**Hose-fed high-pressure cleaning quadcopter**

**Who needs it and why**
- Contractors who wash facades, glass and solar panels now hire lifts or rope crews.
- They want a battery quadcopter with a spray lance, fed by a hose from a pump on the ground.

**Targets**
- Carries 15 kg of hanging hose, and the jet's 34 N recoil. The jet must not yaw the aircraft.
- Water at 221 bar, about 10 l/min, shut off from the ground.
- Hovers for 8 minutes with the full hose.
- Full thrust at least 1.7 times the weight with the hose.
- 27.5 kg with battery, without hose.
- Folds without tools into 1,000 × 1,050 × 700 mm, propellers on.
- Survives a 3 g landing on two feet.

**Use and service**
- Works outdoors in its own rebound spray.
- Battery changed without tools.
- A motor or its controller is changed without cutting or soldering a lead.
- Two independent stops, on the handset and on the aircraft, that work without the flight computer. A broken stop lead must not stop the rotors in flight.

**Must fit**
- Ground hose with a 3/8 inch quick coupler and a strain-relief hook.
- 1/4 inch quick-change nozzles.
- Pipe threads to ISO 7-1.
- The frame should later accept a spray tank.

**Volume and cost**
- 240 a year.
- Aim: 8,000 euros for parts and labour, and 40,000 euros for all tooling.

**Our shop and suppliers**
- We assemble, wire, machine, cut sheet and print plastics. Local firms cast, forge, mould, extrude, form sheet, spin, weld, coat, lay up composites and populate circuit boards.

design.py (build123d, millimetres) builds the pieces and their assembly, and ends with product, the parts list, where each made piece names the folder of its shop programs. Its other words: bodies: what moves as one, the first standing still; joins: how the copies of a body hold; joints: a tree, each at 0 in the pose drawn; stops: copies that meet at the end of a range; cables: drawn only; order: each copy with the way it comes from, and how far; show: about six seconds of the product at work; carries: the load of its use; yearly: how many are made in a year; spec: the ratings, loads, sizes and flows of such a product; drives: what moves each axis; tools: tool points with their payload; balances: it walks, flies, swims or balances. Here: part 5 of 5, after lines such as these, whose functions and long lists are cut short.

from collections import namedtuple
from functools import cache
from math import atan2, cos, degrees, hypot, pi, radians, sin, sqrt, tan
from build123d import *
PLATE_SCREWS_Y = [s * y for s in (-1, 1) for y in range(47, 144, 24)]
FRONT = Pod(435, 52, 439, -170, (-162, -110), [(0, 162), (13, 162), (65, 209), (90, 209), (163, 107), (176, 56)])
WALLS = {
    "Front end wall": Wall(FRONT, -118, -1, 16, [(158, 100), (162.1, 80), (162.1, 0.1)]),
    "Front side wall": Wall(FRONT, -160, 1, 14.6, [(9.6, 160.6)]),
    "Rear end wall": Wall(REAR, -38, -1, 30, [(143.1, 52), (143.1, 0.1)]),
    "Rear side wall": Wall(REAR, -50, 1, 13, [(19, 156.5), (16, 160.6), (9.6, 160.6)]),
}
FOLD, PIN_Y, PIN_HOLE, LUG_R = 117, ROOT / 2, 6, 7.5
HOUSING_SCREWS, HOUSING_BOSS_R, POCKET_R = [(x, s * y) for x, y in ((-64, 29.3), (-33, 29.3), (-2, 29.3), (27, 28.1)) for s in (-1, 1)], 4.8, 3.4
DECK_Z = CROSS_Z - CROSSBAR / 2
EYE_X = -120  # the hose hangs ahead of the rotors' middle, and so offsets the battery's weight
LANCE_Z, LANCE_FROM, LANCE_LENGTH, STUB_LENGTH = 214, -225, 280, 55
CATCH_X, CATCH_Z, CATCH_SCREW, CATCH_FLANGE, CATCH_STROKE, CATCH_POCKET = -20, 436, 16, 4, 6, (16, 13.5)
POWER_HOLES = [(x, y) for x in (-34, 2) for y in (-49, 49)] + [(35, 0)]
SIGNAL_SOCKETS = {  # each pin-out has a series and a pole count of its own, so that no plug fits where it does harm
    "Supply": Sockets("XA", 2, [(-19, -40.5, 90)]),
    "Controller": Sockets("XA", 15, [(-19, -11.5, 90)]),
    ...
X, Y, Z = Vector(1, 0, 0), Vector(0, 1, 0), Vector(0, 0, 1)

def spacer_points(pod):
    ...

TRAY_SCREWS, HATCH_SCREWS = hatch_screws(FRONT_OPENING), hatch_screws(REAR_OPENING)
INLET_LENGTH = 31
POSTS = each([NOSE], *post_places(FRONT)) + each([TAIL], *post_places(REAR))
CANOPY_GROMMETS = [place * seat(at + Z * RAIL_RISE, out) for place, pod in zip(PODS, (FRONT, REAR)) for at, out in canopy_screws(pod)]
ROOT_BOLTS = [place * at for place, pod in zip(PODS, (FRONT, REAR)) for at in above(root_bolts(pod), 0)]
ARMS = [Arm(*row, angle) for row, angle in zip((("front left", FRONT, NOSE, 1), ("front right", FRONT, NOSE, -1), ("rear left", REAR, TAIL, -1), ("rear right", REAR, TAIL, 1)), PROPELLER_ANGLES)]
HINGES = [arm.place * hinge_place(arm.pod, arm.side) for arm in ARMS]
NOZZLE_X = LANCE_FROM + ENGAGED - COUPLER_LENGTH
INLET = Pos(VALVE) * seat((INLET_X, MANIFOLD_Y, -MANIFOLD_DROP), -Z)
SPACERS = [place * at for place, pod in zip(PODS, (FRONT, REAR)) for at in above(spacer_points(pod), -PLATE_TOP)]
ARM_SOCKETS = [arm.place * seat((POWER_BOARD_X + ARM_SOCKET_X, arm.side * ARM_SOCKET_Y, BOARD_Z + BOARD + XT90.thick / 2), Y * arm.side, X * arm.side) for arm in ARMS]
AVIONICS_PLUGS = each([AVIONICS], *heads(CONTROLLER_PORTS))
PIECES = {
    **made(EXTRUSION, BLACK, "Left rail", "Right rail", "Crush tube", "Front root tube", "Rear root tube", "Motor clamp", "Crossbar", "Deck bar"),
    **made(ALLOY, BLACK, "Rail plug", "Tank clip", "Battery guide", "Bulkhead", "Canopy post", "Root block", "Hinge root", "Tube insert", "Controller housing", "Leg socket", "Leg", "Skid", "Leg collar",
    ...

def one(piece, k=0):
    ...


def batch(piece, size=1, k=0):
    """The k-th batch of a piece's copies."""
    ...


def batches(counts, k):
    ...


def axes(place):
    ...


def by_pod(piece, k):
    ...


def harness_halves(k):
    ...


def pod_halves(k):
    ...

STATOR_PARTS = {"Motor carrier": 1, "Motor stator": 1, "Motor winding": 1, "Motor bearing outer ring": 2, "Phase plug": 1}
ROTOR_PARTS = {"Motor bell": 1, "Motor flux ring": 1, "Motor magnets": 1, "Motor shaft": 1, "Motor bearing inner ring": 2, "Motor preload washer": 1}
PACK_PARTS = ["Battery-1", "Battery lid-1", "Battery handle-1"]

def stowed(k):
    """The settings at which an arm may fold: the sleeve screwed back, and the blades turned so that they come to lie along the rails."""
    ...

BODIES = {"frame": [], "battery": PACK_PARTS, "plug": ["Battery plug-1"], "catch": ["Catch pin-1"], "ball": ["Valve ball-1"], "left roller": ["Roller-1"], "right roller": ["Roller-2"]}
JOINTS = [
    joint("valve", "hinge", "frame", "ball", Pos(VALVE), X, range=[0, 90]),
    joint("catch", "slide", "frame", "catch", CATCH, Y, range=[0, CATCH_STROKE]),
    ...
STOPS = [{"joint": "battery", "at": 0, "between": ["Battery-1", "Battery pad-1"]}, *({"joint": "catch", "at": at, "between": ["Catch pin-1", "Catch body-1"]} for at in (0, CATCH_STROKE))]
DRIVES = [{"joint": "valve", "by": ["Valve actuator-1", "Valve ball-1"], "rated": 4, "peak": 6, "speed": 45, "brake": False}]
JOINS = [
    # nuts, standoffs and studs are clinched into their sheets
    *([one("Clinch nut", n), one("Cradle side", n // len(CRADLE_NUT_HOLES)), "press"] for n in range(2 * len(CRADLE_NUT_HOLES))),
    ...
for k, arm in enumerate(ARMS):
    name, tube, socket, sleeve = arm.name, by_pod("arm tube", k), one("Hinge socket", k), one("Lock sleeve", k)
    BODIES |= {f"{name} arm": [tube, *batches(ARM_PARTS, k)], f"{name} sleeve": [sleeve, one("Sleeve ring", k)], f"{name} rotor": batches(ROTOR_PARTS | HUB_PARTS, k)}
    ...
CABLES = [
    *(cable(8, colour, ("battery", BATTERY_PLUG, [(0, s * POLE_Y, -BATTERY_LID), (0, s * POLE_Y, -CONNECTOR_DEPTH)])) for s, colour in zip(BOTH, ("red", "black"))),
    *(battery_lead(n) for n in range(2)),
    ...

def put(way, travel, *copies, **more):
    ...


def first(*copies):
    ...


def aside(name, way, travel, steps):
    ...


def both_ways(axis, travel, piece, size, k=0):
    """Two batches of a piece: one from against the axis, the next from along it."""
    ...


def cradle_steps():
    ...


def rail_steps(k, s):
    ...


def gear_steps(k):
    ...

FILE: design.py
def payload_steps():
    lance = (first("Lance-1") + put(-X, 20, "Nozzle coupler-1", "Nozzle-1") + put(X, 20, "Lance grip-1") + put(X, 20, "Lance stub-1") + put(X, 20, "Quick plug-1", "Lance coupler-1")
             + put(X, 20, "Lance stub-2"))
    valve = (first("Valve body-1", "Valve ball-1", "Valve actuator-1", "Actuator lid-1") + [{"put": ["Cable tie-1"], "in_place": "tied"}] + put(-Y, 20, "Strainer-1", "Strainer head-1")
             + put(-Z, 20, "Inlet plug-1") + put(-Y, 20, "Gauge-1"))
    payload = (first("Deck-1") + put(-Z, 20, batch("Deck bar", 2)) + put(-Z, 30, batch("Deck bolt", 4)) + put(Z, 10, batch("Deck nut", 4)) + put(Z, 20, batch("Crossbar", 2))
               + put(-Z, 30, batch("Deck bar bolt", 4)) + put(Z, 25, batch("Deck bar nut", 4)) + put(Z, 20, "Eye screw-1") + put(-Z, 20, "Hose eye-1")
               + put(Z, 20, batch("Lance saddle", 2)) + put(-Z, 30, batch("Saddle screw", 4)) + aside("lance", Z, 30, lance) + put(Z, 20, batch("Lance cap", 2)) + put(Z, 30, batch("Lance cap screw", 4))
               + aside("valve", Z, 100, valve) + put(-Z, 20, batch("Actuator screw", 4), batch("Strainer washer", 2)) + put(-Z, 20, batch("Strainer screw", 2)) + put(Z, 20, "Compass-1")
               + put(Z, 20, "Hose nut-1") + put(X, 20, "Hose ferrule-1") + [{"put": ["Hose-1"], "in_place": "threaded"}])  # it comes with its ends crimped on
    return aside("payload", -Z, 400, payload) + put(-X, 30, batch("Crossbar screw", 4)[::2]) + put(X, 30, batch("Crossbar screw", 4)[1::2])


def power_board_steps(k):
    board = first(one("Distribution board", k)) + put(Z, 15, batch("Power terminal", 2, k), batch("Arm power socket", 2, k), batch("Arm fuse", 2, k), one("Auxiliary socket", k))
    return aside(f"distribution board {k + 1}", Z, 60, board)


def signal_halves(half):
    return [copy for name, sockets in SIGNAL_SOCKETS.items() for copy in batch(f"{name} {half}", len(sockets.places))]


def root_steps(k):
    along = axes(HINGES[k])[0]
    blocks = batch("Root block", 2, k)[::-1] if k < 2 else [one("Root block", k + 2)]
    pins = batch("Root pin", 2, k)[::-1] if k < 2 else batch("Root pin", 2, k)
    root = first(by_pod("root tube", k)) + [step for core, pin in zip(blocks, pins) for step in put(-along, 80, core) + put(-Z, 15, pin)] + put(along, 50, one("Hinge root", k))
    return root + (put(Z, 55, batch("Core bolt", 4, k)) + put(-Z, 10, batch("Core nut", 4, k)) if k < 2 else put(-Z, 15, pins[1]))


def arm_steps(k):
    """An arm is built on the bench round its finished harness. The slim connectors go first through the root, the slit seal closes round the leads, and the outer arm slides on over them."""
    along, left, _ = axes(HINGES[k])
    tube = first(by_pod("arm tube", k)) + put(-along, 60, one("Tube insert", k))
    outer = (first(one("Hinge socket", k)) + both_ways(Z, 12, "Hinge bush", 1, k) + aside(f"sleeve {k + 1}", along, 120, first(one("Lock sleeve", k)) + put(along, 10, one("Sleeve ring", k)))
             + put(along, 120, one("Cable liner", k)) + aside(f"tube {k + 1}", along, 60, tube) + put(-left, 15, batch("Cross bolt", 4, k)[::2]) + put(left, 15, batch("Cross bolt", 4, k)[1::2]))
    pin = [put(Z * ARMS[k].side, 20, one("Friction spring", k)), put(Z, 70, one("Hinge pin", k))][::ARMS[k].side]
    arm = (root_steps(k) + put(along, 70, one("Root seal", k)) + aside(f"outer arm {k + 1}", along, 60, outer) + put(Z * ARMS[k].side, 20, one("Friction thimble", k)) + pin[0] + pin[1]
           + put(-Z, 15, one("Pin washer", k)) + put(-Z, 15, one("Pin nut", k)))
    return aside(f"arm {k + 1}", Z, 60, arm) + put(axes(ARM_SOCKETS[k])[2], 14, one("Arm power plug", k))


def pod_steps():
    """The arms, on trestles, go into the open bays with their harnesses. The rear arms' signal leads are drawn through the left rail and sealed; then the roofs go on."""
    spacers, screws = batch("Standoff", len(SPACERS)), 2 * len(PLATE_SCREWS_Y) + len(POSTS)
    front = (first("Front lower plate-1") + put(-Z, 15, spacers[:len(spacer_points(FRONT))]) + put(-Z, 25, batch("Aerial", 2), "Arming switch-1")
             + put(Z, 25, batch("Bracket nut", 2), batch("Aerial nut", 2), "Switch nut-1", "Receiver-1"))
    rear = first("Rear lower plate-1") + put(-Z, 15, spacers[len(spacer_points(FRONT)):], "Battery lead grommet-1")
    return (aside("front floor", -Z, 40, front) + aside("rear floor", -Z, 40, rear) + put(Z, 50, batch("Canopy post", len(POSTS))) + put(-Z, 15, batch("Lower plate screw", screws))
            + [step for k in range(2) for step in put(Z, 50, [one(name, k) for name in WALLS])]
            + power_board_steps(0) + power_board_steps(1) + put(Z, 50, [screw for screw in batch("Board screw", len(SPACERS)) if screw not in REGULATOR_SCREWS])
            + put(Z, 40, batch("Cable lug", 4)) + put(Z, 40, batch("Cable lug", 2, 2)) + put(Z, 40, batch("Terminal washer", 4)) + put(Z, 40, batch("Terminal screw", 4))
            + [step for k in range(4) for step in arm_steps(k)] + both_ways(X, 12, "Signal bush", 1)
            + aside("front roof", Z, 20, first("Front upper plate-1") + put(Z, 10, batch("Tray nut", len(TRAY_SCREWS))))
            + aside("rear roof", Z, 20, first("Rear upper plate-1") + put(Z, 10, batch("Hatch nut", len(HATCH_SCREWS))))
            + put(Z, 15, batch("Upper plate screw", screws)) + put(Z, 60, batch("Root bolt", len(ROOT_BOLTS))) + put(-Z, 10, batch("Root nut", len(ROOT_BOLTS))))


def motor_steps(k):
    """The drive's connectors pass the cover's hole one by one. They are mated with the harness in front of the clamp's open end, and pushed back into the tube."""
    along, left, _ = axes(HINGES[k])
    drive = (first(one("Controller housing", k)) + put(Z, 20, one("Phase bush", k)) + put(Z, 25, batches(STATOR_PARTS | ROTOR_PARTS, k))
             + put(-Z, 30, batch("Motor screw", 4, k)) + put(-Z, 30, one("Speed controller", k)) + put(-Z, 20, batch("Controller screw", 4, k)))
    connectors = first(one("Tube grommet", k)) + put(-along, 30, harness_halves(k)) + put(along, 20, pod_halves(k))
    lamp = (first(one("Lamp board", k)) + put(-along, 10, one("Lamp socket", k)) + put(along, 10, one("Lamp lens", k)) + put(-along, 15, one("Lamp gasket", k))
            + put(-along, 10, one("Lamp plug", k)))
    return (put(along, 80, one("Motor clamp", k)) + put(Z, 20, one("Controller cover", k)) + put(Z, 15, batch("Cover screw", 4, k), one("Housing gasket", k))
            + aside(f"drive {k + 1}", Z, 30, drive) + put(-Z, 20, batch("Housing screw", len(HOUSING_SCREWS), k)) + [{"put": [one("Lead bush", k)], "path": [Z * -22, along * 25]}]
            + aside(f"connectors {k + 1}", along, 110, connectors) + put(left, 15, one("Anti-turn screw", k), one("Vent screw", k)) + put(-left, 25, batch("Pinch screw", 2, k))
            + aside(f"lamp {k + 1}", along, 25, lamp) + put(along, 25, batch("Lamp screw", 2, k)))


def avionics_steps():
    """The regulator board and all its plugs go in through the front hatch. Each slit grommet goes on after the plugs of its leads have passed its hole."""
    tray = first("Avionics tray-1") + put(Z, 20, batch("Damper", 4), "Satellite antenna-1") + put(Z, 20, "Flight controller-1")
    return (put(-Z, 20, "Camera bracket-1") + put(-Z, 40, batch("Bracket screw", 2)) + put(-Z, 40, "Camera-1")
            + put(Y, 15, batch("Camera screw", 4)[::2]) + put(-Y, 15, batch("Camera screw", 4)[1::2]) + put(-Z, 15, "Accessory grommet-1")
            + aside("regulator board", Z, 60, first("Regulator board-1") + put(Z, 15, signal_halves("socket"))) + put(Z, 50, REGULATOR_SCREWS) + put(Z, 40, signal_halves("plug"), "Auxiliary plug-1")
            + put(Z, 20, "Tray gasket-1", "Hatch gasket-1") + aside("tray", Z, 20, tray) + put(Z, 20, "Hatch-1") + put(Z, 10, "Tray grommet-1")
            + put(Z, 20, batch("Tray screw", len(TRAY_SCREWS)), batch("Hatch screw", len(HATCH_SCREWS)))
            + [step for plug, at in zip(("Harness plug-1", *batch("Module plug", 2)), AVIONICS_PLUGS) for step in put(axes(at)[2], 10, plug)])


def canopy_steps(k, canopy_name):
    ways = [(n, axes(CANOPY_GROMMETS[n])[2]) for n in range(4 * k, 4 * k + 4)]
    shell = first(canopy_name) + [step for piece in ("Canopy grommet", "Canopy eyelet") for n, way in ways for step in put(-way, 15, one(piece, n))]
    return aside(f"canopy {k + 1}", Z, 120, shell) + [step for n, way in ways for step in put(way, 20, one("Canopy screw", n))]


WASHERS = batch("Blade washer", 16)
REGULATOR_SCREWS = batch("Board screw", len(spacer_points(FRONT)))[len(POWER_HOLES):]
ORDER = [
    *cradle_steps(), *rail_steps(0, -1), *rail_steps(1, 1),
    *both_ways(X, 20, "Bulkhead", 1), *both_ways(X, 20, "Bulkhead bush", 1), *both_ways(X, 30, "Bulkhead screw", 8), *put(X, 30, batch("Rear cradle screw", 4)),
    *put(-X, 10, batch("Blanking plug", 4)),
    *gear_steps(0), *gear_steps(1), *payload_steps(), *pod_steps(), *(step for k in range(4) for step in motor_steps(k)), *avionics_steps(),
    *canopy_steps(0, "Front canopy-1"), *canopy_steps(1, "Rear canopy-1"),
    *put(Z, 20, batch("Hub", 4)), *put(Z, 20, batch("Blade bush", 8)), *put(Z, 20, WASHERS[::2]), *put(Z, 20, batch("Clockwise blade", 4), batch("Anticlockwise blade", 4)),
    *put(Z, 20, WASHERS[1::2]), *put(Z, 20, batch("Blade pad", 8)), *put(Z, 20, batch("Hub cap", 4)), *put(Z, 35, batch("Hub screw", 16), batch("Blade screw", 8)),
    *put(Z, 260, PACK_PARTS, aside={"Catch pin-1": Y * CATCH_STROKE}), *put(Z, 30, "Battery plug-1"),
]


def rotors(turns):
    return {f"{arm.name} rotor": 360 * turns for arm in ARMS}


STOWED = {name: value + 360 * 8 * name.endswith("rotor") for k in range(4) for name, value in stowed(k).items()}

product = {
    "name": "High-pressure cleaning quadcopter",
    "yearly": 240,
    "pieces": PIECES,
    "bodies": BODIES,
    "joins": JOINS,
    "joints": JOINTS,
    "stops": STOPS,
    "drives": DRIVES,
    "balances": True,
    "tools": [{"on": "Hose eye-1", "at": [EYE_X, 0, DECK_Z - 29], "payload_kg": 15}],
    "carries": [{"on": ["Hose eye-1"], "newtons": 150}, {"on": ["Nozzle-1"], "newtons": 34, "way": X}],

    # Supply rails
    #   51.8 V, 125 A in hover with the whole hose, 400 A for seconds at full thrust, when the pack sags to 47 V: battery with its fuse, anti-spark plug, two 16 mm2 leads,
    #   rear distribution board, two 16 mm2 leads in the right rail, front distribution board. Each board and its terminals pass 200 A at most, and each arm's socket is fed through a 70 A fuse.
    #   5 V, 1.1 A: two 75 V converters of 2.4 A on the regulator board, each behind its own fuse; one alone carries the rail with 1.5 A of peak current in its coil.
    #   12 V, twice 0.9 A: two 100 V converters of 1 A, fused likewise, for camera and front lamps and for valve and rear lamps. All four are fed through a 5 A fuse and the XT30 lead.
    # Loads and inputs
    #   Rotor motors, 4.05 kW at the shaft and 100 A peak: three 6 mm2 ends of each winding go into the keyed plug in the motor's base, which mates with the speed controller under it.
    #   The controller's short leads end in three connectors behind the lamp. From there the arm's harness, a 6 mm2 pair and a five-core lead (throttle, speed, ground, lamp pair),
    #   runs to its XT90 and signal plugs. Over the fold it lies in a conduit, whose stiffness pushes it back into the liner as the arm opens.
    #   The motors have no brake or encoder: each speed controller commutates on back voltage, and the four report their speeds in turn on one line.
    #   Arm lamps, 12 V: lamp switch on the regulator board, the five-core lead, the two-core lead from the speed controller.
    #   Valve actuator, 12 V: a three-core lead brings its supply and the valve switch of the regulator board; its limit switches report on the second lead.
    #   Camera and its lamps, 12 V, and compass, 5 V and CAN bus: a four-core lead each, with unlike plugs. Flight controller, 5 V: fifteen-core lead. Receiver, aerials and satellite antenna: their own leads.
    #   Stop: the arming switch and the receiver's relay are changeover contacts, each on a three-core lead to its own latch on the regulator board. A latch starts at stop unless its run contact is shut.
    #   Either one shuts the gates in the four throttle lines and in the valve's, whatever the flight controller does: the speed controllers switch their bridges off, and the valve shuts.
    #   A stop takes the run contact open and the stop contact shut for 0.1 s, so no broken or shorted core, loose plug or dead receiver stops the rotors in flight.
    #   The flight controller reads the stop, and takes off only after it has seen each of the two work. Pulling the battery plug isolates everything, and the valve shuts.
    "cables": CABLES,
    "order": ORDER,
    "show": [
        {"light": True, "seconds": 0.3},
        {"move": rotors(2), "seconds": 0.8},
        {"move": {**rotors(5), "valve": 90}, "seconds": 1, "steady": True},
        {"move": {**rotors(8), "valve": 0}, "seconds": 1, "steady": True},
        {"move": {name: value for name, value in STOWED.items() if "blade" not in name}, "seconds": 0.8},
        {"move": STOWED, "seconds": 0.7},
        {"move": {f"{arm.name} fold": FOLD for arm in ARMS[2:]}, "seconds": 0.9},
        {"move": {f"{arm.name} fold": FOLD for arm in ARMS[:2]}, "seconds": 0.9},
    ],
    "spec": {
        "grams": 27500,
        "volts": 51.8,
        "flows": [{"of": "water", "bar": 221, "in": (INLET * Pos(0, 0, INLET_LENGTH - 3)).position, "out": [NOZZLE_X - 7, 0, LANCE_Z], "open": {"valve": 90}, "shut": {"valve": 0}, "bore": 1}],
        "loads": [{"on": one("Hub", k), "newtons": 215, "way": Z} for k in range(4)],
    },
}
